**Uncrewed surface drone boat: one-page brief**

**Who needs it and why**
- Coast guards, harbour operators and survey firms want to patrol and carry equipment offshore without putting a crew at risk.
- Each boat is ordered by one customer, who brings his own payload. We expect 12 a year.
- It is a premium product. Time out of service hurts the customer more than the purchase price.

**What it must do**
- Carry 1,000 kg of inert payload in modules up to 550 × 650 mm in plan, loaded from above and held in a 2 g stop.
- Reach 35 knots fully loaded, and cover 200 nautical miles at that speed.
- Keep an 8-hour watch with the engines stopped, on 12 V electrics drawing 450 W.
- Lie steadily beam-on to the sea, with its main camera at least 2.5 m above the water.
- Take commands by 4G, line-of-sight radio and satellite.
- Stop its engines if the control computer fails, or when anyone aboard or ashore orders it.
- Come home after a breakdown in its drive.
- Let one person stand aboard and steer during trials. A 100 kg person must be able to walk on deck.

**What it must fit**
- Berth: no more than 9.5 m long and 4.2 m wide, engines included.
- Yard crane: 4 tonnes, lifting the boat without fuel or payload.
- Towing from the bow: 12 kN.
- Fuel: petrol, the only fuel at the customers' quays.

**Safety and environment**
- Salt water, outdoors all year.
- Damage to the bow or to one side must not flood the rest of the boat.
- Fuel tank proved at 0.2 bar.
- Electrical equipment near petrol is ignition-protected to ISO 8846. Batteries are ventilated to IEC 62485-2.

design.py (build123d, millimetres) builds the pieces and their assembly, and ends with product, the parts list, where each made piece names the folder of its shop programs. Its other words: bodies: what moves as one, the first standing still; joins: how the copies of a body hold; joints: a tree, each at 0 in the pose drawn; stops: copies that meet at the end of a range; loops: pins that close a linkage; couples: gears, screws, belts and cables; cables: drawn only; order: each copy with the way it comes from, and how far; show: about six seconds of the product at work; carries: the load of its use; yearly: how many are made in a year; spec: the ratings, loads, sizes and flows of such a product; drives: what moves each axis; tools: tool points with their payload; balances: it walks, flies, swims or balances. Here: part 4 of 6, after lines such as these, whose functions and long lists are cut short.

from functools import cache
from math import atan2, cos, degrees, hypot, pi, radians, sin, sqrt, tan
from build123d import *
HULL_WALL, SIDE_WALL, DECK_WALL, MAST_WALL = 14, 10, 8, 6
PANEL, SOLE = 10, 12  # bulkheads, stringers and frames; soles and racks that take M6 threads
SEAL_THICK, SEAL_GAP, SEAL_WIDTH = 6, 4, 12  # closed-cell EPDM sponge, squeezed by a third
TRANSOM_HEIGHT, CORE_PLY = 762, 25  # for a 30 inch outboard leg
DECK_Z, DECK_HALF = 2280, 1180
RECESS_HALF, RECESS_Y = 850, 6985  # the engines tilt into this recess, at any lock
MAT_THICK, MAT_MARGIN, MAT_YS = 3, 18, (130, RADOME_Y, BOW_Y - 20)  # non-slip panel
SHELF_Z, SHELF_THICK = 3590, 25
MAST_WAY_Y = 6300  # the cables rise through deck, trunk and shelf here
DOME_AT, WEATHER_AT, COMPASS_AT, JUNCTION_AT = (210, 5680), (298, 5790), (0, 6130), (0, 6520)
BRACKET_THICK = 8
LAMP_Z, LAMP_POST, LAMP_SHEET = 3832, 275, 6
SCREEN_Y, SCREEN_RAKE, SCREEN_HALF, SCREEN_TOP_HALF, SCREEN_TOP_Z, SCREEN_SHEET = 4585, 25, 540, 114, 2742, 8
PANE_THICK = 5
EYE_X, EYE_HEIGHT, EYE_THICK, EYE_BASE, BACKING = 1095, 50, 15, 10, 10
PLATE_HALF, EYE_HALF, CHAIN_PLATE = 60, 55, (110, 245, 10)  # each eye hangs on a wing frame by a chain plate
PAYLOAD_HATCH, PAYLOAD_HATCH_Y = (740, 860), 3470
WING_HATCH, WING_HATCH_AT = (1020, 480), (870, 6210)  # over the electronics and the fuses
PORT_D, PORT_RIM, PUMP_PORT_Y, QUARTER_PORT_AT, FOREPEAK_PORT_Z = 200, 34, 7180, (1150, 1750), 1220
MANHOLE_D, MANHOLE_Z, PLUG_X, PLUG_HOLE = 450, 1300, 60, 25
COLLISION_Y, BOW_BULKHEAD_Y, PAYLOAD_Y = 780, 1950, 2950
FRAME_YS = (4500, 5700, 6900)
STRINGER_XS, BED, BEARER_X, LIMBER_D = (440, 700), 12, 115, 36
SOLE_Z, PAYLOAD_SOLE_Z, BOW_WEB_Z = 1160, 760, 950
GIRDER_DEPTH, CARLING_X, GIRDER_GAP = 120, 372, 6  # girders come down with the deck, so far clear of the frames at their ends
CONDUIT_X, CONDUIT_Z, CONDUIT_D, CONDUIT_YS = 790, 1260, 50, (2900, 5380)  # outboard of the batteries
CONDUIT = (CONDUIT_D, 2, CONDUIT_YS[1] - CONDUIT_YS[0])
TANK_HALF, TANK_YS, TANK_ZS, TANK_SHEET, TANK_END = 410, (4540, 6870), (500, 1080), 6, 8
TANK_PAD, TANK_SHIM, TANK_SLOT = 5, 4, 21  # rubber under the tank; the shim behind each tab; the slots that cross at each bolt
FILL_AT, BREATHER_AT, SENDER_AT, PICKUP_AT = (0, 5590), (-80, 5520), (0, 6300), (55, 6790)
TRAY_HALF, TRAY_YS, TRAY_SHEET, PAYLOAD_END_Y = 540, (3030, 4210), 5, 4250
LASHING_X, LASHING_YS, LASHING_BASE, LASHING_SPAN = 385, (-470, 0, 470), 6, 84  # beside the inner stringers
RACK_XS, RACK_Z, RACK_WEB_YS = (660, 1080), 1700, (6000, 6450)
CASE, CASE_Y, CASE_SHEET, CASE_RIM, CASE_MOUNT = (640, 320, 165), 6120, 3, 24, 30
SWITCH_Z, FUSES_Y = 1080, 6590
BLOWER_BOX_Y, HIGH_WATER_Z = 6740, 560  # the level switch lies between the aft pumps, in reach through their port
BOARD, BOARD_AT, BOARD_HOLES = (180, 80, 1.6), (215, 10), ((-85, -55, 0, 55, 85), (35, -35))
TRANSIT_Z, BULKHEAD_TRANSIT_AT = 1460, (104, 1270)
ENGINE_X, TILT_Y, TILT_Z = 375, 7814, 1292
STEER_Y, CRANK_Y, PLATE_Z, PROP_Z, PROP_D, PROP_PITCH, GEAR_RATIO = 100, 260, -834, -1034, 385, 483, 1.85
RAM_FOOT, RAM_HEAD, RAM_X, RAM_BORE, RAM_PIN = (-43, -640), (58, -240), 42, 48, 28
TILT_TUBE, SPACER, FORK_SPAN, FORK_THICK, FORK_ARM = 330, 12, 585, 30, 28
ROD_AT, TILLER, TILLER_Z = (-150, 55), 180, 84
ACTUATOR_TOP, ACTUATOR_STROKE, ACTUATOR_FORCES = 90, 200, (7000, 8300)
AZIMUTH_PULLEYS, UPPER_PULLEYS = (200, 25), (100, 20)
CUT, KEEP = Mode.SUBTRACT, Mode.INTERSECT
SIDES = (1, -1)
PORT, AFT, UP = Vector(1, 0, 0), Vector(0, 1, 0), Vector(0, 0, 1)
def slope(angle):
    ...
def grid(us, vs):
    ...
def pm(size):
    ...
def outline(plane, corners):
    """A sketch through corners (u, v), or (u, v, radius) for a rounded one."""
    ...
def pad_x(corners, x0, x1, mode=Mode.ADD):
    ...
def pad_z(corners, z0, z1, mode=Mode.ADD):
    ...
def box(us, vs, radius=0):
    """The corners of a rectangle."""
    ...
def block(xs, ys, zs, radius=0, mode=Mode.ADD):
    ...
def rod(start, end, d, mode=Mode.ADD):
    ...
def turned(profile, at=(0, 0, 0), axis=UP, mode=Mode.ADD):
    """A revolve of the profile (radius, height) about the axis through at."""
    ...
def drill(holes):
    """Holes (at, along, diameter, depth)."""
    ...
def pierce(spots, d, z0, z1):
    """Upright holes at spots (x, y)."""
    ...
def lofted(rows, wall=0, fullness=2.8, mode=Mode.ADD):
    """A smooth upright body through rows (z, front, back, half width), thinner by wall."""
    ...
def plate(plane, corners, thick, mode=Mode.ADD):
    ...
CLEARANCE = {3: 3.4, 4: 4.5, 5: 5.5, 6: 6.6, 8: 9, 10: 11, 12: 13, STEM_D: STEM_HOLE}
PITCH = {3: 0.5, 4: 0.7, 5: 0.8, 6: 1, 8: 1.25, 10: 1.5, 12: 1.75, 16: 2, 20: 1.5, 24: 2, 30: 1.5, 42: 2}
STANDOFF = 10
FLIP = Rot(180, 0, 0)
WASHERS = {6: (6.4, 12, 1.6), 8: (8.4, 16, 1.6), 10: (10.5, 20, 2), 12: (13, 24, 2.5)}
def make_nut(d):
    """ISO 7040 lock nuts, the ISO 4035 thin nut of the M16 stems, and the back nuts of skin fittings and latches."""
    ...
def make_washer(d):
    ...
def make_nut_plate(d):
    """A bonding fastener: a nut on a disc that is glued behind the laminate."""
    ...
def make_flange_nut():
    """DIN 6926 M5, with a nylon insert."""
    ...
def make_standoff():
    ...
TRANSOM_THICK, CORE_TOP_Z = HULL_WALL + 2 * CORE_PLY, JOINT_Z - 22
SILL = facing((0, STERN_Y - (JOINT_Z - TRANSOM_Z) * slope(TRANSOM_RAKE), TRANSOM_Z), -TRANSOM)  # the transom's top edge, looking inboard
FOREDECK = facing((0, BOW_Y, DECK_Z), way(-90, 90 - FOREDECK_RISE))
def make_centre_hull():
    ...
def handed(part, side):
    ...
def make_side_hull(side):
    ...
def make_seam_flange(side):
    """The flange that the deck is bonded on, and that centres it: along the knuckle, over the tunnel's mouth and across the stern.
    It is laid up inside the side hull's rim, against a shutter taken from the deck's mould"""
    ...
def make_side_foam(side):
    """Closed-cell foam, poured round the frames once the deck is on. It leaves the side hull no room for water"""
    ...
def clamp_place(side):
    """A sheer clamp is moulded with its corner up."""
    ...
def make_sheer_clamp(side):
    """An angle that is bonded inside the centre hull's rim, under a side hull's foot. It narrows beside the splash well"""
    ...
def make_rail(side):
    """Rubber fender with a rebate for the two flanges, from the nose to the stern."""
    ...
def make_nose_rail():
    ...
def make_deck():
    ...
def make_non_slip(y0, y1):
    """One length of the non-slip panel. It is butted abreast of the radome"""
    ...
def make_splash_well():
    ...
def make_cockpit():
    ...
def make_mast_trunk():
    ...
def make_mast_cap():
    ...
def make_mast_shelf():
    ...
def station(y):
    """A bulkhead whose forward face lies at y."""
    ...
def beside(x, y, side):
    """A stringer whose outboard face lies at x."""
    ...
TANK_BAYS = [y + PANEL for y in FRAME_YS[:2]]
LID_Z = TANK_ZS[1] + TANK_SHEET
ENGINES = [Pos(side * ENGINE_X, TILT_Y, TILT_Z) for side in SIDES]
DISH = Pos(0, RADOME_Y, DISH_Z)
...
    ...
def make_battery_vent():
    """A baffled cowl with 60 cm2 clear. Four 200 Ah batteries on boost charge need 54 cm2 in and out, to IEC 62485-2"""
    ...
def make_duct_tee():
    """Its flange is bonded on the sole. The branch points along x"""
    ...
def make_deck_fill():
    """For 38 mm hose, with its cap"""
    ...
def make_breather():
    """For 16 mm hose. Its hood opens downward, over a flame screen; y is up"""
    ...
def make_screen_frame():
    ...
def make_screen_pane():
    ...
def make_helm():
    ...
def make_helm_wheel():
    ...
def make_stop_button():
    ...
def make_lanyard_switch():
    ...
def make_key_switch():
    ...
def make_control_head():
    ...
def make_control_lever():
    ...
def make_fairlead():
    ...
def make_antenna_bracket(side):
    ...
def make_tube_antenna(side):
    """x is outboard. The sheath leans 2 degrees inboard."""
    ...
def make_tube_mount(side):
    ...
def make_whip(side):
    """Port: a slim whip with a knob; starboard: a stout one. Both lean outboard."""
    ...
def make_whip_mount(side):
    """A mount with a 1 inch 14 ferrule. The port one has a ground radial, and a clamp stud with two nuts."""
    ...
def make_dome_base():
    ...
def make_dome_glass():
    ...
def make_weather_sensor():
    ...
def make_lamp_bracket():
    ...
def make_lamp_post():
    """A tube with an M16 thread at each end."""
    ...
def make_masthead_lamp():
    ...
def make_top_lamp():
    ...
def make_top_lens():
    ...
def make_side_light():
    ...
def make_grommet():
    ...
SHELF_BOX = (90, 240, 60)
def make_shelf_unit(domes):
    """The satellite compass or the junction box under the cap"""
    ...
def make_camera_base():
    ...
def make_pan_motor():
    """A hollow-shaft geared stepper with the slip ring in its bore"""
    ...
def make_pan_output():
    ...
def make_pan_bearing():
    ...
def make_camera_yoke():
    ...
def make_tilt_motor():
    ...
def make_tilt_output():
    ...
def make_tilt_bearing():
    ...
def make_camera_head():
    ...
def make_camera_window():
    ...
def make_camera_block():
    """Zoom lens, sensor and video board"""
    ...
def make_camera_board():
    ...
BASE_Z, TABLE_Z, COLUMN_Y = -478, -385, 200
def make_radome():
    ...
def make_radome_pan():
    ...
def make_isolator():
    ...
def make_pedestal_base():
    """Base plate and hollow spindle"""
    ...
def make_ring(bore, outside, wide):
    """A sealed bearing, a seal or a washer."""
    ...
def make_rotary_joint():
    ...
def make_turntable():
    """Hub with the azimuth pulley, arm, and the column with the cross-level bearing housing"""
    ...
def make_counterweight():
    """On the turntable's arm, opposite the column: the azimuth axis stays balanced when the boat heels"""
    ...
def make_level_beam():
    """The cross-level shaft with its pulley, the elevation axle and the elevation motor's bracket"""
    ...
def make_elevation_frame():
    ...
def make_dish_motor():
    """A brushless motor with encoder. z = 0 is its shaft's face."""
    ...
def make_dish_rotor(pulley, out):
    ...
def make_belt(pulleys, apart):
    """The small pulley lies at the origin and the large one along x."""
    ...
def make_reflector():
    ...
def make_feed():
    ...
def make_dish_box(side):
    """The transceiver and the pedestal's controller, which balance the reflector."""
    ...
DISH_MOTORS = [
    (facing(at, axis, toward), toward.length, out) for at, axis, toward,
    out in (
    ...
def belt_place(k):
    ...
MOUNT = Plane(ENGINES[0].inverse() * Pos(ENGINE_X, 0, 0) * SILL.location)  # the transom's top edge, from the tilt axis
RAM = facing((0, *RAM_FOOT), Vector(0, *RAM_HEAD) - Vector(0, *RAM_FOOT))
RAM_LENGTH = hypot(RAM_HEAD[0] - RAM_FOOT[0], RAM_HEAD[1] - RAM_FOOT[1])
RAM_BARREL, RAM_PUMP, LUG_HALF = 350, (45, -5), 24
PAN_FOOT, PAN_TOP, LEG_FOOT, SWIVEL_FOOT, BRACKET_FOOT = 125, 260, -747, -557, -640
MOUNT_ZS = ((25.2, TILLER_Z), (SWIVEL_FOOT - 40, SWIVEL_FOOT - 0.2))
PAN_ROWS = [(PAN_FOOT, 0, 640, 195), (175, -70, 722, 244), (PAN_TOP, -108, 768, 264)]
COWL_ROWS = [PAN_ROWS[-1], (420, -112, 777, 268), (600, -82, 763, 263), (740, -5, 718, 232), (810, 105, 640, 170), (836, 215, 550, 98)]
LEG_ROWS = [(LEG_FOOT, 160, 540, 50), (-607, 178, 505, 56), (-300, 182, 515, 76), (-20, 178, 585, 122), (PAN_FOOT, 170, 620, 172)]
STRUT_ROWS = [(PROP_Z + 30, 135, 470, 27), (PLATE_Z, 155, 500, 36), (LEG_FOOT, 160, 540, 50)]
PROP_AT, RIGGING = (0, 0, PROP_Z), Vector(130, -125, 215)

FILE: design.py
def make_transom_bracket():
    foot, head = (MOUNT.from_local_coords((0, v, -5)) for v in (BRACKET_FOOT, 5))
    with BuildPart() as bracket:
        plate(MOUNT.offset(-BRACKET_PLATE), [(80, BRACKET_FOOT), (150, BRACKET_FOOT, 20), (190, -280), (190, 10), (80, 10)], BRACKET_PLATE)
        plate(MOUNT, box((80, 160), (0, 10)), 45)
        pad_x([(-12, -52), (-24, 0), (30, 10), (72, -60), (50, -330), (0, -705, 15), (foot.Y, foot.Z), (head.Y, head.Z)], 80, 104)
        rod((80, 0, 0), (160, 0, 0), 62)
        pad_x([(-10, -20), (22, -15), (36, -64), (5, -57)], 104, 160)
        rod((0, *RAM_FOOT), (104, *RAM_FOOT), RAM_PIN, CUT)
        rod((0, 0, 0), (170, 0, 0), 28.1, CUT)
        plate(MOUNT.offset(-12), box((0, 80), (BRACKET_FOOT, BRACKET_FOOT + 25)), 12)
        drill([(MOUNT.from_local_coords((u, v, 0)), -MOUNT.z_dir, CLEARANCE[12], BRACKET_PLATE) for u, v in BRACKET_PATTERN])
        mirror(about=Plane.YZ)
    return bracket.part


def make_trim_pin():
    with BuildPart() as pin:
        rod((-104, *RAM_FOOT), (104, *RAM_FOOT), RAM_PIN)
    return pin.part


def make_swivel_bracket():
    """A spine round the steering shaft, with the lug that the two rams push on."""
    y, z = RAM_HEAD
    with BuildPart() as swivel:
        rod((-79.8, 0, 0), (79.8, 0, 0), 58)
        rod((-TILT_TUBE / 2, 0, 0), (TILT_TUBE / 2, 0, 0), 28)
        block(pm(46), (0, STEER_Y), (-26, 25))
        rod((0, STEER_Y, -70), (0, STEER_Y, 25), 84)
        block(pm(30), (STEER_Y - 26, STEER_Y + 58), (SWIVEL_FOOT, 0), 28)
        pad_x([(STEER_Y, z - 35), (STEER_Y, z + 130), (y - 27, z + 20, 24), (y - 27, z - 28, 24)], -LUG_HALF, LUG_HALF)
        rod((-LUG_HALF, y, z), (LUG_HALF, y, z), RAM_PIN + 0.1, CUT)
        rod((0, STEER_Y, SWIVEL_FOOT), (0, STEER_Y, 30), 40.1, CUT)
        rod((-200, 0, 0), (200, 0, 0), 16.2, CUT)
    return swivel.part


def make_ram_cylinder():
    """Two barrels in one casting, with the trim pump and its motor across their foot. Pistons and bores stay undrawn"""
    with BuildPart() as cylinder:
        rod((-79.5, 0, 0), (79.5, 0, 0), 54)
        for x in pm(RAM_X):
            turned([(0, 10), (RAM_BORE / 2 + 5, 10), (RAM_BORE / 2 + 5, RAM_BARREL), (11.05, RAM_BARREL), (11.05, 24), (0, 24)], (x, 0, 0))
            rod((x, 0, 24), (x, 0, RAM_BARREL), 22.1, CUT)
        block(pm(RAM_X - 20), pm(8), (20, RAM_BARREL - 20))
        rod((-72, *RAM_PUMP), (72, *RAM_PUMP), 52)
        rod((-80, 0, 0), (80, 0, 0), RAM_PIN + 0.1, CUT)
    return cylinder.part


def make_ram_rod():
    """Both rods, with the pin that passes through the swivel's lug."""
    with BuildPart() as piston:
        rod((RAM_X, 0, 32), (RAM_X, 0, RAM_LENGTH), 22)
        rod((LUG_HALF + 0.5, 0, RAM_LENGTH), (2 * RAM_X - LUG_HALF, 0, RAM_LENGTH), 46)
        rod((0, 0, RAM_LENGTH), (RAM_X, 0, RAM_LENGTH), RAM_PIN)
        mirror(about=Plane.YZ)
    return piston.part


def ram_at(tilt):
    """The ram's stroke from the pose as drawn, and its lever about the tilt axis."""
    foot, head = Vector(0, *RAM_FOOT), Vector(0, *RAM_HEAD).rotate(Axis.X, tilt)
    return (head - foot).length - RAM_LENGTH, foot.cross(head).length / (head - foot).length


def make_steering_yoke():
    """Steering shaft, tiller and the two mounts that carry the leg."""
    tip = STEER_Y - TILLER
    with BuildPart() as yoke:
        rod((0, STEER_Y, MOUNT_ZS[1][0]), (0, STEER_Y, TILLER_Z), 40)
        for zs in MOUNT_ZS:
            pad_z([(-30, STEER_Y - 30, 25), (30, STEER_Y - 30, 25), (40, 168), (-40, 168)], *zs)
        pad_z([(-18, tip - 18, 16), (18, tip - 18, 16), (30, STEER_Y), (-30, STEER_Y)], TILLER_Z - 24, TILLER_Z)
        pierce([(0, tip)], 10, TILLER_Z - 24, TILLER_Z)
    return yoke.part


def make_engine_leg():
    with BuildPart() as leg:
        lofted(LEG_ROWS)
        for zs in MOUNT_ZS:
            block(pm(40), (168, 230), zs)
        lofted(LEG_ROWS, 8, mode=CUT)
    return leg.part


def make_gearcase():
    with BuildPart() as case:
        lofted(STRUT_ROWS, fullness=1.8)
        pad_z([(0, 105, 10), (125, 430, 200), (120, 725, 40), (-120, 725, 40), (-125, 430, 200)], PLATE_Z - 5, PLATE_Z + 5)
        pad_z([(0, 120, 8), (78, 330, 150), (60, 580, 30), (-60, 580, 30), (-78, 330, 150)], LEG_FOOT - 8, LEG_FOOT)
        turned([(0, 50), (24, 62), (62, 190, 260), (62, 520), (0, 520)], PROP_AT, AFT)
        pad_x([(170, PROP_Z - 40), (400, -TILT_Z, 40), (500, -TILT_Z), (480, PROP_Z - 40)], -7, 7)
        turned([
            (0, 190), (31, 190), (31, 222), (50, 222), (50, 300), (20, 300), (20, 470), (31, 470), (31, 520), (0, 520)
        ], PROP_AT, AFT, CUT)
        turned([
            (0, PROP_Z), (26, PROP_Z), (26, PROP_Z + 50), (14.1, PROP_Z + 50), (14.1, LEG_FOOT), (0, LEG_FOOT)
        ], (0, CRANK_Y, 0), mode=CUT)
    return case.part


def make_engine_pan():
    with BuildPart() as pan:
        lofted(PAN_ROWS)
        lofted([(PAN_FOOT + 5, *PAN_ROWS[0][1:]), *PAN_ROWS[1:]], 5, mode=CUT)
        pierce([(0, CRANK_Y)], 40, PAN_FOOT, PAN_TOP)
        rod(RIGGING, RIGGING + AFT * 85, 70)  # the rigging's way in
    return pan.part


def make_engine_cowl():
    with BuildPart() as cowl:
        lofted(COWL_ROWS)
        lofted([*COWL_ROWS[:-2], *((z - 6, *row) for z, *row in COWL_ROWS[-2:])], 6, mode=CUT)
    return cowl.part


def make_powerhead():
    """A 60 degree V6 with upright crankshaft, starter, alternator and plenum."""
    foot = PAN_FOOT + 5
    with BuildPart() as block_:
        block(pm(130), (130, 540), (foot, 200), 40)
        rod((0, CRANK_Y, 200), (0, CRANK_Y, 650), 230)
        for side in SIDES:
            bank = Plane(Pos(0, CRANK_Y, 200) * Rot(0, 0, side * 30))
            plate(bank, box(pm(70), (0, 230)), 440)
            plate(bank.offset(15), box(pm(84), (230, 310), 25), 410)
            rod((side * 140, 140, 430), (side * 140, 140, 620), 115)
        block(pm(110), (20, 150), (260, 600), 40)
        pierce([(0, CRANK_Y)], 28.2, foot, 650)
    return block_.part


def make_crankshaft():
    """Flywheel, crankshaft and drive shaft, with the bevel pinion at its foot."""
    with BuildPart() as shaft:
        turned([
            (0, PROP_Z + 30), (30 / GEAR_RATIO, PROP_Z + 30), (44 / GEAR_RATIO, PROP_Z + 44), (14, PROP_Z + 48), (14, 650.2), (125, 650.2),
            (125, 685), (0, 685)
        ], (0, CRANK_Y, 0))
    return shaft.part


def make_propeller_shaft():
    """With the forward bevel gear and the dog clutch."""
    cone = [(r, CRANK_Y - 0.6 - r / GEAR_RATIO) for r in (44, 30)]
    with BuildPart() as shaft:
        turned([
            (0, 192), (14, 192), (14, 222.2), (44, 222.2), *cone, (22, cone[1][1]), (22, 280), (14, 280), (14, 680), (0, 680)
        ], PROP_AT, AFT)
    return shaft.part


def make_propeller(hand):
    """Three blades of 19 inch pitch, with the flat face aft and the cambered back ahead. hand 1 is right-handed: it drives the boat
    ahead when it turns clockwise, seen from astern."""
    with BuildPart() as blade:
        sections = []
        for r, chord, thick, rake in (
            (40, 100, 15, 0), (90, 165, 10, 6), (135, 182, 7, 14), (170, 140, 5, 22), (PROP_D / 2 - 3, 46, 3, 28)
        ):
            foil = Plane(Pos(0, 595 + rake, r) * Rot(0, 0, degrees(atan2(PROP_PITCH, 2 * pi * r))))
            sections.append(outline(foil, [
                (chord / 2, 0.5), (-chord / 2, 0.5), (-chord / 2, -0.5), (-chord / 6, -thick), (chord / 6, -thick), (chord / 2, -0.5)
            ]))
        loft(sections)
    with BuildPart() as propeller:
        turned([(14, 524), (60, 524), (60, 675), (40, 675), (24, 700), (0, 700), (0, 680), (14, 680)], axis=AFT)
        add([blade.part.rotate(Axis.Y, 60 + 120 * k) for k in range(3)])
    return handed(propeller.part, hand)


# ---------------------------------------------------------------- Steering
ROD_LENGTH = FORK_SPAN - 2 * FORK_ARM
SHAFT_D, SHAFT_TAP, SHAFT_PILOT, SHAFT_CHAMFER = 16, 24, 29, 1
ROD_CENTRE = FORK_WAY * FORK_REACH


def make_steering_fork():
    """x runs along the tilt tube and y toward the actuator's rod. The tongues of two forks are pinned together, so that the
    actuator's push can't rack them."""
    a, b, c, d = FORK_ROOT, FORK_ROOT + FORK_ARM, ROD_LENGTH / 2, FORK_SPAN / 2
    (low, high), end = TONGUE, 16
    with BuildPart() as fork:
        pad_z([
            (a, -end, 3), (b, -end, 3), (b, low, 14), (d, low, 40), (d, FORK_REACH + end, 3), (c, FORK_REACH + end, 3), (c, high, 14),
            (TONGUE_GAP, high, 3), (TONGUE_GAP, low, 3), (a, low, 14)
        ], -FORK_THICK / 2, FORK_THICK / 2)
        drill([*FORK_HOLES, FORK_PIN_HOLE])
    return fork.part


TONGUE, TONGUE_GAP, FORK_PIN = (46, 80), 1, (16, 40)
FORK_HOLES = [((FORK_ROOT + FORK_ARM, 0, 0), -PORT, 10.5, FORK_ARM + 5), ((FORK_SPAN / 2, FORK_REACH, 0), -PORT, 10.5, FORK_ARM + 5)]
FORK_PIN_HOLE = ((TONGUE_GAP, sum(TONGUE) / 2, 0), PORT, FORK_PIN[0] + 0.1, FORK_PIN[1] / 2 + 3)


def make_fork_pin():
    """ISO 2338."""
    r, length = FORK_PIN[0] / 2, FORK_PIN[1]
    with BuildPart() as pin:
        turned([(0, 0), (0.8 * r, 0), (r, 0.2 * r), (r, length - 0.2 * r), (0.8 * r, length), (0, length)])
    return pin.part


SHAFT_LENGTH = 2 * FORK_ROOT - 1  # short, so that the forks clamp the spacers to the tilt tube


def make_steering_shaft():
    half, r, pilot = SHAFT_LENGTH / 2, SHAFT_D / 2, (10 - PITCH[10]) / 2
    end = [
        (0, half - SHAFT_PILOT - 0.6 * pilot), (pilot, half - SHAFT_PILOT), (pilot, half - SHAFT_TAP), (5, half - SHAFT_TAP), (5, half),
        (r - SHAFT_CHAMFER, half), (r, half - SHAFT_CHAMFER)
    ]
    with BuildPart() as shaft:
        turned([*end, *((u, -v) for u, v in reversed(end))])
    return shaft.part


FORK_SPACER, SLEEVE_CHAMFER = (16.5, 30, SPACER), 0.5


def make_sleeve(bore, outside, length):
    with BuildPart() as sleeve:
        turned([
            (bore / 2, 0), (outside / 2 - SLEEVE_CHAMFER, 0), (outside / 2, SLEEVE_CHAMFER), (outside / 2, length - SLEEVE_CHAMFER),
            (outside / 2 - SLEEVE_CHAMFER, length), (bore / 2, length)
        ])
    return sleeve.part


def make_tiller_slider():
    """It turns on the tiller's bush, and gives the slot a flat face to push on."""
    with BuildPart() as slider:
        block(pm(SLIDER[0] / 2), pm(SLIDER[1] / 2), (0, SLIDER[2]))
        pierce([(0, 0)], SLIDER_BORE, 0, SLIDER[2])
    return slider.part


def make_tiller_plate():
    """It rides on the actuator, between the tiller's two washers. The slider runs in its slot."""
    slot = [TILLER_SPOT[1] + end + sign * SLIDER[1] / 2 for end, sign in zip(SLIDER_RANGE, (-1, 1))]
    half, front, back = PLATE_SCREWS.spots[0][0] + 18, ROD_AT[0] - 48, ROD_AT[0] + 40
    with BuildPart() as piece:
        pad_z([
            (-half, front, 8), (half, front, 8), (half, back, 8), (42, slot[1] + 20, 20), (-42, slot[1] + 20, 20), (-half, back, 8)
        ], 0, TILLER_PLATE)
        block(pm((SLIDER[0] + SLOT_PLAY) / 2), slot, (0, TILLER_PLATE), 1, CUT)
        pierce(PLATE_SCREWS.spots, 10.5, 0, TILLER_PLATE)
    return piece.part


def make_actuator_rod():
    half = ROD_LENGTH / 2
    with BuildPart() as bar:
        turned([
            (0, SHAFT_TAP - half), (5, SHAFT_TAP - half), (5, -half), (11, -half), (11, half), (5, half), (5, half - SHAFT_TAP),
            (0, half - SHAFT_TAP)
        ], ROD_CENTRE, PORT)
    return bar.part


PLATE_TAP = 18
ACTUATOR_HALF = (ROD_LENGTH - ACTUATOR_STROKE) / 2


def make_actuator_housing():
    """Motor, belt, ball nut, clutch and sensors lie inside."""
    y, z = ROD_AT
    with BuildPart() as housing:
        pad_x([
            (y + 35, z - 32, 10), (y + 35, ACTUATOR_TOP), (y - 48, ACTUATOR_TOP), (y - 78, z + 10, 12), (y - 78, z - 32, 12)
        ], -ACTUATOR_HALF, ACTUATOR_HALF)
        rod((ACTUATOR_HALF, y - 52, z - 8), (ACTUATOR_HALF + 30, y - 52, z - 8), 20)
        rod(ROD_CENTRE - PORT * 200, ROD_CENTRE + PORT * 200, 22.1, CUT)
        pierce(PLATE_SCREWS.spots, PLATE_SCREWS.d, ACTUATOR_TOP - PLATE_TAP, ACTUATOR_TOP)
    return housing.part


def at(places, piece):
    """Copies of a piece at planes or locations."""
    return [(p.location if isinstance(p, Plane) else p) * piece for p in places]


def under(planes, depth):
    """The places of nuts on the far side of a panel."""
    return [p.location * Pos(0, 0, -depth) * FLIP for p in planes]


def fittings(name):
    d, places = SKIN_FITTINGS[name]
    return at([plane for plane, wall in places], make_skin_fitting(d))


def back_nuts(name):
    d, places = SKIN_FITTINGS[name]
    return at([under([plane], wall)[0] for plane, wall in places], make_nut(d))


def on_engines(place, piece):
    return [engine * place * piece for engine in ENGINES]


HOME = Location()
HANDS = (HOME, Pos(0, 0, PANEL) * Rot(0, 180, 0))  # a panel to port, and turned over to starboard
ALONG_Y, ALONG_X = Rot(-90, 0, 0), Rot(0, 90, 0)
HATCH_PLACES = [plane.location for plane, size in HATCHES]
STEMS = [
    (DOME, SHELF_THICK), (WEATHER, SHELF_THICK), *((p, BRACKET_THICK) for p in (*TUBES.values(), *WHIPS.values())), (POST, LAMP_SHEET),
    (MASTHEAD, LAMP_SHEET), *((p, MAST_WALL) for p in SIDE_LIGHTS), *((p, DECK_WALL) for p in (STOP_BUTTON, LANYARD, CONTROL)),
    *((p, DECK_WALL) for p in (CREW_KEY, *STERN_STOPS))
]
SHELF_BACKS = [*SHELF_BOLTS.beyond(SHELF_THICK + MAST_WALL), *BRACKET_BOLTS.beyond(BRACKET_THICK + SHELF_THICK)]
CHAIN_BACKS = CHAIN_BOLTS.beyond(CHAIN_PLATE[2] + PANEL)
FLANGE_NUTS = [p for screws in THROUGH_BOLTS.values() for p in screws.beyond(EAR + BOLTED_WALLS.get(screws, DECK_WALL))]
PANEL_BACKS = [*SCREEN_SCREWS.beyond(SCREEN_SHEET + DECK_WALL), *LAMP_SCREWS.beyond(LAMP_SHEET + MAST_WALL)]

if __name__ == "__main__":
    inner, outer = STRINGER_XS
    assembly = Compound(children=[
        HOME * make_centre_hull(),  # Centre hull-1
        HOME * make_side_hull(1),  # Port side hull-1
        HOME * make_side_hull(-1),  # Starboard side hull-1
        clamp_place(1) * make_sheer_clamp(1),  # Port sheer clamp-1
        clamp_place(-1) * make_sheer_clamp(-1),  # Starboard sheer clamp-1
        HOME * make_seam_flange(1),  # Port seam flange-1
        HOME * make_seam_flange(-1),  # Starboard seam flange-1
        HOME * make_side_foam(1),  # Port buoyancy foam-1
        HOME * make_side_foam(-1),  # Starboard buoyancy foam-1
        HOME * make_deck(),  # Deck-1
        HOME * make_splash_well(),  # Splash well-1
        HOME * make_rail(1),  # Port rail-1
        HOME * make_rail(-1),  # Starboard rail-1
        HOME * make_nose_rail(),  # Nose rail-1
        FOREDECK.location * make_non_slip(*MAT_YS[:2]),  # Fore non-slip panel-1
        FOREDECK.location * make_non_slip(*MAT_YS[1:]),  # Aft non-slip panel-1
        *at([SILL.offset(HULL_WALL + k * CORE_PLY) for k in (0, 1)], make_transom_core()),  # Transom core
        *at([SILL.offset(TRANSOM_THICK).location * Pos(-u, v, 0) for u, v in FOOT_BOLTS.spots], make_foot_plate()),  # Engine backing plate
        station(COLLISION_Y) * make_collision_bulkhead(),  # Collision bulkhead-1
        station(BOW_BULKHEAD_Y) * make_bow_bulkhead(BOW_BULKHEAD_Y),  # Bow bulkhead-1
        station(PAYLOAD_Y) * make_bow_bulkhead(PAYLOAD_Y, False),  # Payload bulkhead-1
        station(PAYLOAD_Y) * make_payload_frame(),  # Payload frame-1
        beside(PANEL / 2, BOW_GIRDER_YS[0], 1) * make_girder(*BOW_GIRDER_YS),  # Bow girder-1
        *at([beside(CARLING_X, CARLING_YS[0], s) for s in SIDES], make_carling()),  # Hatch carling
        *at(GIRDER_ENDS, make_girder_bond()),  # Girder bond
        station(FRAME_YS[0]) * make_bulkhead(0),  # Tank bulkhead-1
        station(FRAME_YS[1]) * make_bulkhead(1),  # Cradle bulkhead-1
        station(FRAME_YS[2]) * make_bulkhead(2),  # Aft bulkhead-1
        *at([station(FRAME_YS[0]) * turn for turn in HANDS], make_wing_frame(closed=True)),  # Wing bulkhead
        *at([station(FRAME_YS[0]) * turn for turn in HANDS], make_wing_bond(closed=True)),  # Wing bulkhead bond
        *at([station(y) * turn for y in FRAME_YS[1:] for turn in HANDS], make_wing_frame()),  # Wing frame
        *at([station(y) * turn for y in FRAME_YS[1:] for turn in HANDS], make_wing_bond()),  # Wing frame bond
        HOME * make_foredeck_bond(BOW_BULKHEAD_Y),  # Bow bulkhead bond-1
        HOME * make_foredeck_bond(PAYLOAD_Y),  # Payload frame bond-1
        beside(PANEL / 2, COLLISION_Y + PANEL, 1) * make_bow_keelson(),  # Bow keelson-1
        beside(PANEL / 2, PAYLOAD_Y + PANEL, 1) * make_stringer(0, PAYLOAD_Y, PAYLOAD_END_Y),  # Payload keelson-1
        *at([beside(inner, BOW_BULKHEAD_Y + PANEL, s) for s in SIDES], make_stringer(inner, BOW_BULKHEAD_Y, PAYLOAD_Y, BOW_WEB_Z)),  # Bow stringer
        *at([beside(inner, PAYLOAD_Y + PANEL, s) for s in SIDES], make_stringer(inner, PAYLOAD_Y, FRAME_YS[0])),  # Inner payload stringer
        *at([beside(outer, PAYLOAD_Y + PANEL, s) for s in SIDES], make_outer_payload_stringer()),  # Outer payload stringer
        *at([beside(inner, y, s) for y in TANK_BAYS for s in SIDES], make_tank_stringer(inner)),  # Inner tank stringer
        *at([beside(outer, y, s) for y in TANK_BAYS for s in SIDES], make_tank_stringer(outer)),  # Outer tank stringer
        *at([beside(inner, FRAME_YS[2] + PANEL, s) for s in SIDES], make_aft_stringer(inner)),  # Inner aft stringer
        *at([beside(outer, FRAME_YS[2] + PANEL, s) for s in SIDES], make_aft_stringer(outer)),  # Outer aft stringer
        *at([beside(BEARER_X, y, s) for y in TANK_BAYS for s in SIDES], make_tank_bearer()),  # Tank bearer
        *at([Pos(x, y, TANK_ZS[0] - TANK_PAD) for y in TANK_BAYS for x in pm(BEARER_X - PANEL / 2)], make_tank_pad()),  # Tank pad
        Pos(0, 0, PAYLOAD_SOLE_Z - PANEL) * make_payload_sole(),  # Payload sole-1
        Pos(0, 0, SOLE_Z - SOLE) * make_tank_sole(0),  # Forward sole-1
        Pos(0, 0, SOLE_Z - SOLE) * make_tank_sole(1),  # Aft sole-1
        *at([station(y) * turn for y in RACK_WEB_YS for turn in HANDS], make_rack_web()),  # Rack web
        *at([Pos(0, 0, RACK_Z - SOLE), Pos(0, 0, RACK_Z) * Rot(0, 180, 0)], make_equipment_rack()),  # Equipment rack
        *at([Pos(x, CONDUIT_YS[0], CONDUIT_Z) * ALONG_Y for x in pm(CONDUIT_X)], make_tube(*CONDUIT)),  # Conduit
        *at([Pos(x, CONDUIT_YS[1], CONDUIT_Z) * ALONG_Y for x in pm(CONDUIT_X)], make_conduit_seal()),  # Conduit seal
        TRAY.location * make_payload_tray(),  # Payload tray-1
        *at(LASHINGS, make_lashing_eye()),  # Lashing eye
        *TRAY_BOLTS.solids(),  # Tray bolt, thread lock
        *at(TRAY_BOLTS.beyond(LASHING_BASE + TRAY_SHEET + PANEL), make_nut_plate(10)),  # Nut plate
        # Fuel
        *at([Pos(0, TANK_YS[0] + TANK_LENGTH * k / 4, TANK_ZS[0]) for k in (1, 3)], make_tank_shell()),  # Tank shell
        *at([
            Pos(0, y, TANK_ZS[0]) * Rot(90, 0, 0) for y in (TANK_YS[0] + TANK_SHEET + TANK_END, TANK_YS[1] - TANK_SHEET)
        ], make_tank_wall(False)),  # Tank end
        *at([Pos(0, y + TANK_SHEET / 2, TANK_ZS[0]) * Rot(90, 0, 0) for y in BAFFLE_YS], make_tank_wall(True)),  # Tank baffle
        Pos(0, 0, TANK_ZS[1]) * make_tank_lid(),  # Tank top-1
        *at(TABS, make_tank_tab()),  # Tank tab
        Pos(*FILL_AT, LID_Z) * make_neck(*FILL_NECK),  # Fill neck-1
        Pos(*BREATHER_AT, LID_Z) * make_neck(*BREATHER_NECK),  # Breather neck-1
        *at([Pos(x, PICKUP_AT[1], PICKUP_TOP - PICKUP[2]) for x in pm(PICKUP_AT[0])], make_tube(*PICKUP)),  # Fuel pickup
        *at([Pos(x, PICKUP_AT[1], LID_Z) for x in pm(PICKUP_AT[0])], make_sleeve(*PICKUP_BOSS)),  # Pickup boss
        *at([Pos(x, PICKUP_AT[1], BOSS_Z) for x in pm(PICKUP_AT[0])], make_siphon_valve()),  # Anti-siphon valve
        Pos(*SENDER_AT, LID_Z) * make_sender_gasket(),  # Sender gasket-1
        SENDER.location * make_fuel_sender(),  # Fuel level sensor-1
        *SENDER_SCREWS.solids(),  # Sender screw, thread lock
        *TANK_BOLTS.solids(),  # Tank bolt
        *at([p * Pos(0, 0, PANEL - TANK_GRIP) for p in TANK_BOLTS.places], make_tank_shim()),  # Tank shim
        *at([*TANK_BOLTS.beyond(0), *TANK_BOLTS.beyond(TANK_GRIP)], make_washer(10)),  # Tank washer
        *at(TANK_BOLTS.beyond(TANK_GRIP + WASHERS[10][2]), make_nut(10)),  # Tank nut
        *at(FILTERS, make_fuel_filter()),  # Fuel filter
        *FILTER_SCREWS.solids(),  # Filter screw
        FILLER.location * make_deck_fill(),  # Deck filler-1
        BREATHER.location * make_breather(),  # Tank breather-1
        *FILLER_SCREWS.solids(),  # Filler screw
        # Pumps and vents
        *at(PUMPS, make_bilge_pump()),  # Bilge pump
        *PUMP_SCREWS.solids(),  # Pump screw, nylon patch
        *fittings("Skin fitting"),  # Skin fitting
        *back_nuts("Skin fitting"),  # Skin fitting nut
        *fittings("Drain fitting"),  # Drain fitting
        *back_nuts("Drain fitting"),  # Drain fitting nut
        *at(SCUPPERS, make_scupper()),  # Scupper
        HIGH_WATER.location * make_high_water_switch(),  # High-water switch-1
        *HIGH_WATER_SCREWS.solids(),  # High-water switch screw, nylon patch
        *at(PORTS, make_port_ring(PORT_D, PORT_SCREWS)),  # Inspection port ring
        *at(PORTS, make_port_lid(PORT_D)),  # Inspection port lid
        *PORT_SCREWS.solids(),  # Inspection port screw

        *FOREPEAK_SCREWS.solids(),  # Forepeak port screw
        MANHOLE.location * make_port_ring(MANHOLE_D, MANHOLE_SCREWS),  # Manhole ring-1
        MANHOLE.location * make_port_lid(MANHOLE_D),  # Manhole lid-1
        *MANHOLE_SCREWS.solids(),  # Manhole screw
        *at([drain_plug(y) for y in (COLLISION_Y, BOW_BULKHEAD_Y)], make_drain_plug()),  # Drain plug
        *at(VENTS, make_vent()),  # Vent with blower
        *at(BATTERY_VENTS, make_battery_vent()),  # Battery vent
        *at(DUCT_TEES, make_duct_tee()),  # Duct tee
        *VENT_SCREWS.solids(),  # Vent screw
        DETECTOR.location * make_vapour_detector(),  # Vapour detector-1
        *at(GAS_DETECTORS, make_gas_detector()),  # Gas detector
        BLOWER_BOX.location * make_blower_controller(),  # Blower controller-1
        *BLOWER_BOX_SCREWS.solids(),  # Blower controller screw, nylon patch
        # Supply
        *at(BATTERIES, make_battery_box()),  # Battery box
        *BATTERY_SCREWS.solids(),  # Battery box screw, thread lock
        *at([p.offset(EAR + 4) for p in BATTERIES], make_battery()),  # Battery
        *at(STRAPS, make_battery_strap()),  # Battery strap
        *at([Pos(p.origin.X + POLE_X, p.origin.Y + POLE_Y, POLE_Z) for p in BATTERIES], make_pole_fuse()),  # Terminal fuse
        PANELS[0].location * make_battery_switch(),  # Battery switch panel-1
        PANELS[1].location * make_fuse_block(),  # Fuse block-1
        PANELS[2].location * make_contactor_panel(),  # Contactor panel-1
        *PANEL_SCREWS.solids(),  # Panel screw, nylon patch
        *at(STEERING_BOXES, make_steering_box()),  # Steering connection box
        *STEERING_BOX_SCREWS.solids(),  # Connection box screw, nylon patch
        # Electronics
        CASES[0].location * make_case(0),  # Control case-1
        CASES[1].location * make_case(1),  # Radio case-1
        *at([c.offset(RIM_Z - RIM_THICK) for c in CASES], make_case_rim()),  # Case rim
        *at([c.offset(RIM_Z - SEAL_THICK) for c in CASES], make_case_seal()),  # Case seal
        *at([c.offset(RIM_Z) for c in CASES], make_case_lid()),  # Case lid
        *LID_SCREWS.solids(),  # Lid screw, thread lock
        *at([p * Pos(0, 0, -CASE_SHEET - CASE_MOUNT) for p in MOUNT_SCREWS.places], make_rubber_mount()),  # Rubber mount
        *MOUNT_SCREWS.solids(),  # Mount screw, thread lock
        *at(CASE_TRANSITS, make_case_transit()),  # Cable transit
        *at(CASE_TRANSITS, make_transit_insert(in_window=True)),  # Cable transit insert
        *at(ENGINE_TRANSITS, make_flanged_transit()),  # Engine transit
        *at(BULKHEAD_TRANSITS, make_flanged_transit()),  # Bulkhead transit
        *at(MOUTHS, make_transit_insert()),  # Round transit insert
        *BULKHEAD_TRANSIT_SCREWS.solids(),  # Bulkhead transit screw, thread lock
        *TRANSIT_SCREWS.solids(),  # Transit screw
        *unit_copies("Terminal rail"),  # Terminal rail
        *unit_copies("Main computer"),  # Main computer
        *unit_copies("Inertial unit"),  # Inertial unit
        *unit_copies("Engine gateway"),  # Engine gateway
        *unit_copies("Ethernet switch"),  # Ethernet switch
        *unit_copies("Satellite modem"),  # Satellite modem
        *unit_copies("Cellular router"),  # Cellular router
        *unit_copies("Data radio"),  # Data radio
        *unit_copies("Converter"),  # Converter
        *unit_copies("Video encoder"),  # Video encoder
        *UNIT_SCREWS.solids(),  # Unit screw, thread lock
        BOARD_PLACE * make_stop_board(),  # Stop board-1
        *at([p * Pos(0, 0, -BOARD[2] - STANDOFF) for p in BOARD_SCREWS.places], make_standoff()),  # Standoff
        *BOARD_SCREWS.solids(),  # Board screw, thread lock
        # On deck
        HATCH_PLACES[0] * Pos(0, 0, SEAL_GAP) * make_hatch(PAYLOAD_HATCH),  # Payload hatch-1
        HATCH_PLACES[0] * make_hatch_seal(PAYLOAD_HATCH),  # Payload hatch seal-1
        *at([p * Pos(0, 0, SEAL_GAP) for p in HATCH_PLACES[1:]], make_hatch(WING_HATCH)),  # Wing hatch
        *at(HATCH_PLACES[1:], make_hatch_seal(WING_HATCH)),  # Wing hatch seal
        *at(HINGES, make_hinge_foot()),  # Hinge foot
        *at(HINGES, make_hinge_leaf()),  # Hinge leaf
        *HINGE_SCREWS.solids(),  # Hinge screw
        *LEAF_SCREWS.solids(),  # Leaf screw
        *at(LATCHES, make_latch_body()),  # Latch body
        *at(LATCHES, make_latch_spindle()),  # Latch spindle
        *at([p.location * Pos(0, 0, SEAL_GAP) * FLIP for p in LATCHES], make_nut(LATCH_D)),  # Latch nut
        *at(LATCHES, make_latch_cam()),  # Latch cam
        *at(CAM_SCREWS.beyond(0), make_washer(6)),  # Cam washer
        *CAM_SCREWS.solids(),  # Cam screw, thread lock
        *at(EYES, make_eye_base()),  # Eye base
        *at([p.location * Pos(-EYE_THICK / 2, 0, EYE_BASE) * Plane.YZ.location for p in EYES], make_lifting_eye()),  # Lifting eye
        *at([p.offset(-EYE_DROP) for p in EYES], make_backing_plate(EYE_BOLTS, EYE_HALF)),  # Eye backing plate
        *at([p.offset(BACKING - EYE_DROP) for p in EYES], make_eye_bond()),  # Eye plate bond
        *at(CHAIN_PLATES, make_chain_plate()),  # Chain plate
        *CHAIN_BOLTS.solids(),  # Chain plate bolt
        *at(CHAIN_BACKS, make_washer(12)),  # Chain plate washer
        *at([p * Pos(0, 0, WASHERS[12][2]) for p in CHAIN_BACKS], make_nut(12)),  # Chain plate nut
        *EYE_BOLTS.solids(),  # Eye bolt, thread lock
        CLEAT.location * make_cleat(),  # Bow cleat-1
        *at(CLEATS[1:], make_cleat()),  # Stern cleat
        *at([p.offset(-DECK_WALL - BACKING) for p in CLEATS], make_backing_plate(CLEAT_SCREWS)),  # Cleat backing plate
        *CLEAT_SCREWS.solids(),  # Cleat screw, thread lock
        *at(FLANGE_NUTS, make_flange_nut()),  # Flange nut
        # Crew position
        HOME * make_cockpit(),  # Cockpit-1
        SCREEN_FOOT.location * make_screen_frame(),  # Windscreen frame-1
        SCREEN_FOOT.location * SCREEN.location * Pos(0, 0, -PANE_THICK) * make_screen_pane(),  # Windscreen pane-1
        *SCREEN_SCREWS.solids(),  # Windscreen screw
        CONSOLE.location * make_helm(),  # Helm unit-1
        CONSOLE.location * make_helm_wheel(),  # Helm wheel-1
        *HELM_SCREWS.solids(),  # Helm screw, thread lock
        *at([STOP_BUTTON, *STERN_STOPS], make_stop_button()),  # Emergency stop button
        CREW_KEY.location * make_key_switch(),  # Crew key switch-1
        LANYARD.location * make_lanyard_switch(),  # Lanyard switch-1
        CONTROL.location * make_control_head(),  # Engine control head-1
        CONTROL.location * make_control_lever(),  # Engine control lever-1
        *at(FAIRLEADS, make_fairlead()),  # Fairlead
        *FAIRLEAD_SCREWS.solids(),  # Fairlead screw
        # Mast
        HOME * make_mast_trunk(),  # Mast trunk-1
        Pos(0, 0, SHELF_UNDER) * make_mast_shelf(),  # Mast shelf-1
        HOME * make_mast_cap(),  # Mast cap-1
        *MAST_BOLTS.solids(),  # Mast bolt, thread lock
        *SHELF_BOLTS.solids(),  # Shelf bolt
        *CAP_SCREWS.solids(),  # Cap screw, thread lock
        Pos(0, 0, SHELF_Z) * make_antenna_bracket(1),  # Port antenna bracket-1
        Pos(0, 0, SHELF_Z) * make_antenna_bracket(-1),  # Starboard antenna bracket-1
        *BRACKET_BOLTS.solids(),  # Bracket bolt
        TUBES[1].location * make_tube_mount(1),  # Port tube mount-1
        TUBES[1].location * make_tube_antenna(1),  # Port tube antenna-1
        TUBES[-1].location * make_tube_mount(-1),  # Starboard tube mount-1
        TUBES[-1].location * make_tube_antenna(-1),  # Starboard tube antenna-1
        WHIPS[1].location * make_whip_mount(1),  # Port whip mount-1
        WHIPS[1].location * make_whip(1),  # Port whip antenna-1
        WHIPS[-1].location * make_whip_mount(-1),  # Starboard whip mount-1
        WHIPS[-1].location * make_whip(-1),  # Starboard whip antenna-1
        DOME.location * make_dome_base(),  # Dome camera-1
        DOME.location * make_dome_glass(),  # Dome camera window-1
        WEATHER.location * make_weather_sensor(),  # Weather sensor-1
        LAMP_BRACKET.location * make_lamp_bracket(),  # Lamp bracket-1
        *LAMP_SCREWS.solids(),  # Lamp bracket screw
        POST.location * make_lamp_post(),  # Lamp post-1
        POST.offset(LAMP_POST).location * make_top_lamp(),  # All-round lamp-1
        POST.offset(LAMP_POST).location * make_top_lens(),  # All-round lamp lens-1
        MASTHEAD.location * make_masthead_lamp(),  # Masthead lamp-1
        SIDE_LIGHTS[0].location * make_side_light(),  # Port side light-1
        SIDE_LIGHTS[1].location * make_side_light(),  # Starboard side light-1
        SHELF_UNITS[0].location * make_shelf_unit(True),  # Satellite compass-1
        SHELF_UNITS[1].location * make_shelf_unit(False),  # Mast junction box-1
        *SHELF_UNIT_SCREWS.solids(),  # Shelf unit screw, nylon patch
        *at(GROMMETS.values(), make_grommet()),  # Grommet
        *at([under([plane], panel)[0] for plane, panel in STEMS], make_nut(16)),  # Stem nut
        Pos(0, 0, DECK_Z - DECK_WALL - BACKING) * make_mast_ring(),  # Mast backing ring-1
        *at(SHELF_BACKS, make_washer(8)),  # Washer M8
        *at([p * Pos(0, 0, WASHERS[8][2]) for p in SHELF_BACKS], make_nut(8)),  # Nut M8
        *at([*PANEL_BACKS, *CAMERA_SCREWS.beyond(0)], make_washer(6)),  # Washer M6
        *at([p * Pos(0, 0, WASHERS[6][2]) for p in PANEL_BACKS], make_nut(6)),  # Nut M6
        # Pan-tilt camera
        CAMERA * make_camera_base(),  # Camera base-1
        *CAMERA_SCREWS.solids(),  # Camera screw, thread lock
        CAMERA * make_pan_motor(),  # Pan motor-1
        CAMERA * make_pan_output(),  # Pan motor output-1
        CAMERA * make_pan_bearing(),  # Pan bearing-1
        CAMERA * make_camera_yoke(),  # Camera yoke-1
        CAMERA * make_camera_board(),  # Camera driver-1
        CAMERA * make_tilt_motor(),  # Tilt motor-1
        CAMERA * make_tilt_output(),  # Tilt motor output-1
        CAMERA * make_tilt_bearing(),  # Tilt bearing-1
        CAMERA * make_camera_head(),  # Camera head-1
        CAMERA * make_camera_window(),  # Camera window-1
        CAMERA * make_camera_block(),  # Zoom camera-1
        # Satellite terminal
        DISH * make_radome(),  # Radome-1
        DISH * make_radome_pan(),  # Radome base-1
        RADOME_FLOOR.location * make_ring(*RADOME_SEAL),  # Radome seal-1
        *RADOME_BOLTS.solids(),  # Radome bolt, nylon patch
        *at([DISH * Pos(x, y, 0) for x, y in RADOME_BOLTS.spots], make_isolator()),  # Isolator
        DISH * make_pedestal_base(),  # Pedestal base-1
        DISH * make_rotary_joint(),  # Rotary joint with slip ring-1
        *at([DISH * Pos(0, 0, z) for z in (BASE_Z + 10, TABLE_Z - 16)], make_ring(50.05, 80, 16)),  # Azimuth bearing
        DISH * make_turntable(),  # Turntable-1
        DISH * make_counterweight(),  # Counterweight-1
        *at([DISH * Pos(0, y, 0) * ALONG_Y for y in (COLUMN_Y - 50, COLUMN_Y + 3)], make_ring(25.05, 47, 12)),  # Cross-level bearing
        DISH * make_level_beam(),  # Cross-level beam-1
        DISH * make_elevation_frame(),  # Elevation frame-1
        DISH * make_reflector(),  # Reflector-1
        DISH * make_feed(),  # Feed horn-1
        DISH * make_dish_box(1),  # Transceiver-1
        DISH * make_dish_box(-1),  # Pedestal controller-1
        *at([DISH * plane.location for plane, apart, out in DISH_MOTORS], make_dish_motor()),  # Dish motor with encoder
        DISH * DISH_MOTORS[0][0].location * make_dish_rotor(AZIMUTH_PULLEYS[1], DISH_MOTORS[0][2]),  # Azimuth motor pulley-1
        DISH * DISH_MOTORS[1][0].location * make_dish_rotor(UPPER_PULLEYS[1], DISH_MOTORS[1][2]),  # Cross-level motor pulley-1
        DISH * DISH_MOTORS[2][0].location * make_dish_rotor(UPPER_PULLEYS[1], DISH_MOTORS[2][2]),  # Elevation motor pulley-1
        belt_place(0) * make_belt(AZIMUTH_PULLEYS, DISH_MOTORS[0][1]),  # Azimuth belt 5M-1
        belt_place(1) * make_belt(UPPER_PULLEYS, DISH_MOTORS[1][1]),  # Cross-level belt 5M-1
        belt_place(2) * make_belt(UPPER_PULLEYS, DISH_MOTORS[2][1]),  # Elevation belt 5M-1
        # Outboards, port first
        *at(ENGINES, make_transom_bracket()),  # Transom bracket
        *ENGINE_BOLTS.solids(),  # Engine bolt
        *FOOT_BOLTS.solids(),  # Lower engine bolt, thread lock
        *at([
            *ENGINE_BOLTS.beyond(0), *ENGINE_BOLTS.beyond(ENGINE_GRIP - WASHERS[12][2]), *FOOT_BOLTS.beyond(0), *RADOME_BOLTS.beyond(0)
        ], make_washer(12)),  # Washer M12
        *at(ENGINE_BOLTS.beyond(ENGINE_GRIP), make_nut(12)),  # Engine nut
        *at(ENGINES, make_swivel_bracket()),  # Swivel bracket
        *on_engines(RAM.location, make_ram_cylinder()),  # Trim cylinder
        *on_engines(RAM.location, make_ram_rod()),  # Trim rod
        *at(ENGINES, make_trim_pin()),  # Trim pin
        *at(ENGINES, make_steering_yoke()),  # Steering yoke
        *at(ENGINES, make_engine_leg()),  # Engine leg
        *at(ENGINES, make_gearcase()),  # Gearcase
        *at(ENGINES, make_engine_pan()),  # Engine pan
        *at(ENGINES, make_engine_cowl()),  # Engine cowl
        *at(ENGINES, make_powerhead()),  # Powerhead
        *at(ENGINES, make_crankshaft()),  # Crankshaft
        *at(ENGINES, make_propeller_shaft()),  # Propeller shaft
        *at([e * Pos(0, y, PROP_Z) * ALONG_Y for e in ENGINES for y in (200, 470)], make_ring(28.05, 62, 22)),  # Taper roller bearing
        *at([e * Pos(0, y, PROP_Z) * ALONG_Y for e in ENGINES for y in (500, 510)], make_ring(28.05, 62, 8)),  # Lip seal
        ENGINES[0] * Pos(PROP_AT) * make_propeller(-1),  # Port propeller-1
        ENGINES[1] * Pos(PROP_AT) * make_propeller(1),  # Starboard propeller-1
        # Steering
        *on_engines(ALONG_X, make_steering_shaft()),  # Steering shaft
        *at([e * Rot(0, 90 * s, 0) * Pos(0, 0, TILT_TUBE / 2) for e in ENGINES for s in SIDES], make_sleeve(*FORK_SPACER)),  # Fork spacer
        *at(FORKS, make_steering_fork()),  # Steering fork
        *on_engines(Pos(FORK_WAY * sum(TONGUE) / 2 - PORT * FORK_PIN[1] / 2) * ALONG_X, make_fork_pin()),  # Fork pin
        *FORK_BOLTS.solids(),  # Fork bolt, thread lock
        *at(ENGINES, make_actuator_rod()),  # Steering actuator rod
        *at(ENGINES, make_actuator_housing()),  # Steering actuator
        *on_engines(Pos(0, 0, ACTUATOR_TOP), make_tiller_plate()),  # Tiller plate
        *PLATE_SCREWS.solids(),  # Tiller plate screw, thread lock
        *at([e * Pos(*TILLER_SPOT, z) for e in ENGINES for z in (TILLER_Z, SLIDER_Z + TILLER_BUSH[2])], make_ring(*TILLER_WASHER)),  # Tiller washer
        *on_engines(Pos(*TILLER_SPOT, SLIDER_Z), make_sleeve(*TILLER_BUSH)),  # Tiller bush
        *on_engines(Pos(*TILLER_SPOT, SLIDER_Z + (TILLER_BUSH[2] - SLIDER[2]) / 2), make_tiller_slider()),  # Tiller slider
        *TILLER_BOLTS.solids(),  # Tiller bolt, thread lock
    ])


# ---------------------------------------------------------------- Cables and hoses
def lead(d, finish, *corners, bend=None):
    """A cable through corners, each a point or (body, point). The corners are rounded."""
    path = [(c[0], Vector(c[1])) if isinstance(c[0] if isinstance(c, tuple) else None, str) else ("hull", Vector(c)) for c in corners]
    runs = [b[1] - a[1] for a, b in zip(path, path[1:])]
    mark = lambda body, point, run: [body, [round(v, 1) for v in point], [round(v, 4) for v in run.normalized()]]
    turns = [0, *(slope(a.get_angle(b) / 2) for a, b in zip(runs, runs[1:])), 0]
    through = [mark(*path[0], runs[0])]
    for k in range(1, len(runs)):
        radius = min(bend or 5 * d + 20, *((runs[j].length - 1) / (turns[j] + turns[j + 1] + 1e-6) for j in (k - 1, k)))
        body, point = path[k]
        through += [
            mark(body, point + run.normalized() * (sign * radius * turns[k]), run) for sign, run in ((-1, runs[k - 1]), (1, runs[k]))
        ]
    return {"d": d, "finish": finish, "through": [*through, mark(*path[-1], runs[-1])]}


def off(plane, out, u=0):
    return plane.from_local_coords((u, 0, out))


def from_case(k, n, x=None, z=None):
    """From a case's terminal rail out through way n, counted from forward, then inboard to x and up or down to z."""
    start = CASES[k].from_local_coords((-SIDES[k] * CASE_WAYS[n], TERMINALS[1][1] - TERMINALS[0][1] / 2, ENTRY_Z))
    x = SIDES[k] * DROP_X if x is None else x
    return [start, (x, start.Y, start.Z), *([(x, start.Y, z)] if z else [])]


def in_bulkhead(k, n, y):
    """The point at y on the line of way n of a bulkhead transit, counted from inboard."""
    return (SIDES[k] * (BULKHEAD_TRANSIT_AT[0] + WAYS[n]), y, BULKHEAD_TRANSIT_AT[1])


def from_switches(k, n, x=None, z=None):
    """Up from the battery switch panel, aft through way n of a bulkhead transit, and across to a lane at x and z."""
    riser = in_bulkhead(k, n, FRAME_YS[0] - PANEL_BOX[2] + 12)
    lane = [(x, FRAME_YS[0] + 380, z)] if z else []
    return [(0.95 * riser[0], riser[1], SWITCH_Z + PANEL_BOX[0] / 2), riser, in_bulkhead(k, n, FRAME_YS[0] + 120), *lane]


def from_blower_box(u, z):
    """Up from the blower controller, so far outboard of its middle."""
    return [(RACK_X + u, BLOWER_BOX_Y - 25, height) for height in (RACK_Z + BLOWER_BOX_SIZE[2], z)]

def from_panel_end(k, v, x, z=None, up=35):
    """Inboard from the end of the fuse block (0) or the contactor panel (1) to x, and down to z."""
    y = FUSES_Y + v
    return [(SIDES[k] * (RACK_X - PANEL_BOX[1] / 2), y, RACK_Z + up), (x, y, RACK_Z + up), *([(x, y, z)] if z else [])]


def from_panel_top(k, n, x):
    """Up from way n on top of the fuse block (0) or the contactor panel (1), and across to x."""
    start, z = (SIDES[k] * (RACK_X - 150 + 30 * n), FUSES_Y + 55 - 25 * k), RACK_Z + PANEL_BOX[2]
    return [(*start, z), (*start, z + 60 + 14 * n + 130 * k), (x, start[1], z + 60 + 14 * n + 130 * k)]


def through_transit(k, n, out):
    """From inside the hull through way n of an engine's transit, counted from inboard."""
    return [off(ENGINE_TRANSITS[k], reach, -SIDES[k] * WAYS[n]) for reach in (-120 - 25 * n, out)]


def into_engine(k, n, x):
    """From x down into the splash well, where the slack for tilt and steering lies, and up into the engine pan."""
    v, u = grid(pm(12), pm(12))[n]
    inlet = ENGINES[k].position + RIGGING + Vector(SIDES[k] * -u, 0, v)
    return [
        (x, RECESS_Y + 150, LOOP_Z + v), (inlet.X, 7410 - 2 * v, LOOP_Z + v),
        *((f"{SIDE_NAMES[k]} engine", inlet - AFT * ahead) for ahead in (165 + 2 * v, 0))
    ]


def to_engine(k, n, z=None):
    """From z through way n of an engine's transit, and on to the engine."""
    inside, outside = through_transit(k, n, 110)
    return [*([(inside.X, inside.Y, z)] if z else []), inside, outside, *into_engine(k, n, outside.X)]


TRIM_CLIPS, TRIM_BIGHT, TRIM_INLET = ((92, 50, -420), (92, 65, -250)), (280, 80, -50), (66, 60)  # from the tilt axis


def from_trim_pump(k):
    """Through loose clips up the transom bracket's after edge, and in a free bight, the slack for tilt and steering, into the pan."""
    ram, engine = (f"{SIDE_NAMES[k]} {link}" for link in ("ram", "engine"))
    return [
        *within(ENGINES[k] * RAM.location, *((ram, (62, RAM_PUMP[0], z)) for z in (RAM_PUMP[1] + 26, 110))),
        *within(ENGINES[k], *(("hull", point) for point in (*TRIM_CLIPS, TRIM_BIGHT))),
        *within(ENGINES[k], *((engine, (*TRIM_INLET, z)) for z in (PAN_FOOT - 60, PAN_FOOT))),
    ]


def to_junction(x, y):
    """From inside the trunk up through the shelf to the junction box."""
    return [
        (x, MAST_WAY_Y + y, 3450), (x, MAST_WAY_Y + y, 3740 - y), (x, JUNCTION_AT[1], 3740 - y), (x, JUNCTION_AT[1], SHELF_Z + SHELF_BOX[2])
    ]


def into_trunk(start, key):
    grommet = GROMMETS[key]
    return [start, (start.X, start.Y, grommet.origin.Z - 5), off(grommet, 55), off(grommet, -70)]


def to_outlet(outlet, reach=200):
    return [off(outlet, -reach), off(outlet, -SKIN_LENGTH)]


def in_case(k, name):
    """From the terminal rail to a unit's plug."""
    size, (x, y) = CASE_UNITS[k][name]
    points = [(x, TERMINALS[1][1], TERMINALS[0][2]), (x, TERMINALS[1][1], 125), (x, y, 125), (x, y, size[2] + 12)]
    return [CASES[k].from_local_coords((u, v, w + CASE_SHEET)) for u, v, w in points]


def to_board(u, v):
    """From the terminal rail to a terminal block of the stop board."""
    x, y = BOARD_AT[0] + u, BOARD_AT[1] + v
    points = [(x, TERMINALS[1][1], TERMINALS[0][2] + CASE_SHEET), (x, TERMINALS[1][1], 150), (x, y, 150), (x, y, STANDOFF + BOARD[2])]
    return [CASES[0].from_local_coords(p) for p in points]


def within(place, *corners):
    return [(body, (place * Pos(*point)).position) for body, point in corners]


SIDE_NAMES = ("port", "starboard")
BLACK, RED, GREY, GREEN = "black rubber", "#b3261e plastic", "#9a9a9a plastic", "#2e7d32 plastic"
BLUE, WHITE_HOSE, POLES = "#1f4e9c plastic", "white plastic", (RED, BLACK)
CONSOLE_BACK, LOOP_Z, SWAN_Z, DROP_X, MAINS_Z = -185, 1130, 1600, 610, 1222
GAP_Y = FRAME_YS[2] + PANEL + 21  # between the aft frames and the engine recess
CORE_70, CORE_35, CORE_16 = 16, 11, 8  # over the insulation of single cores of 70, 35 and 16 mm2
TWIN_10, TWIN_6, TWIN_2, TWIN_1 = 14, 12, 9, 7  # over two cores of 10, 6, 2.5 and 1.5 mm2
QUAD_CAT5 = 16  # over four screened Cat 5e cables of eight cores each
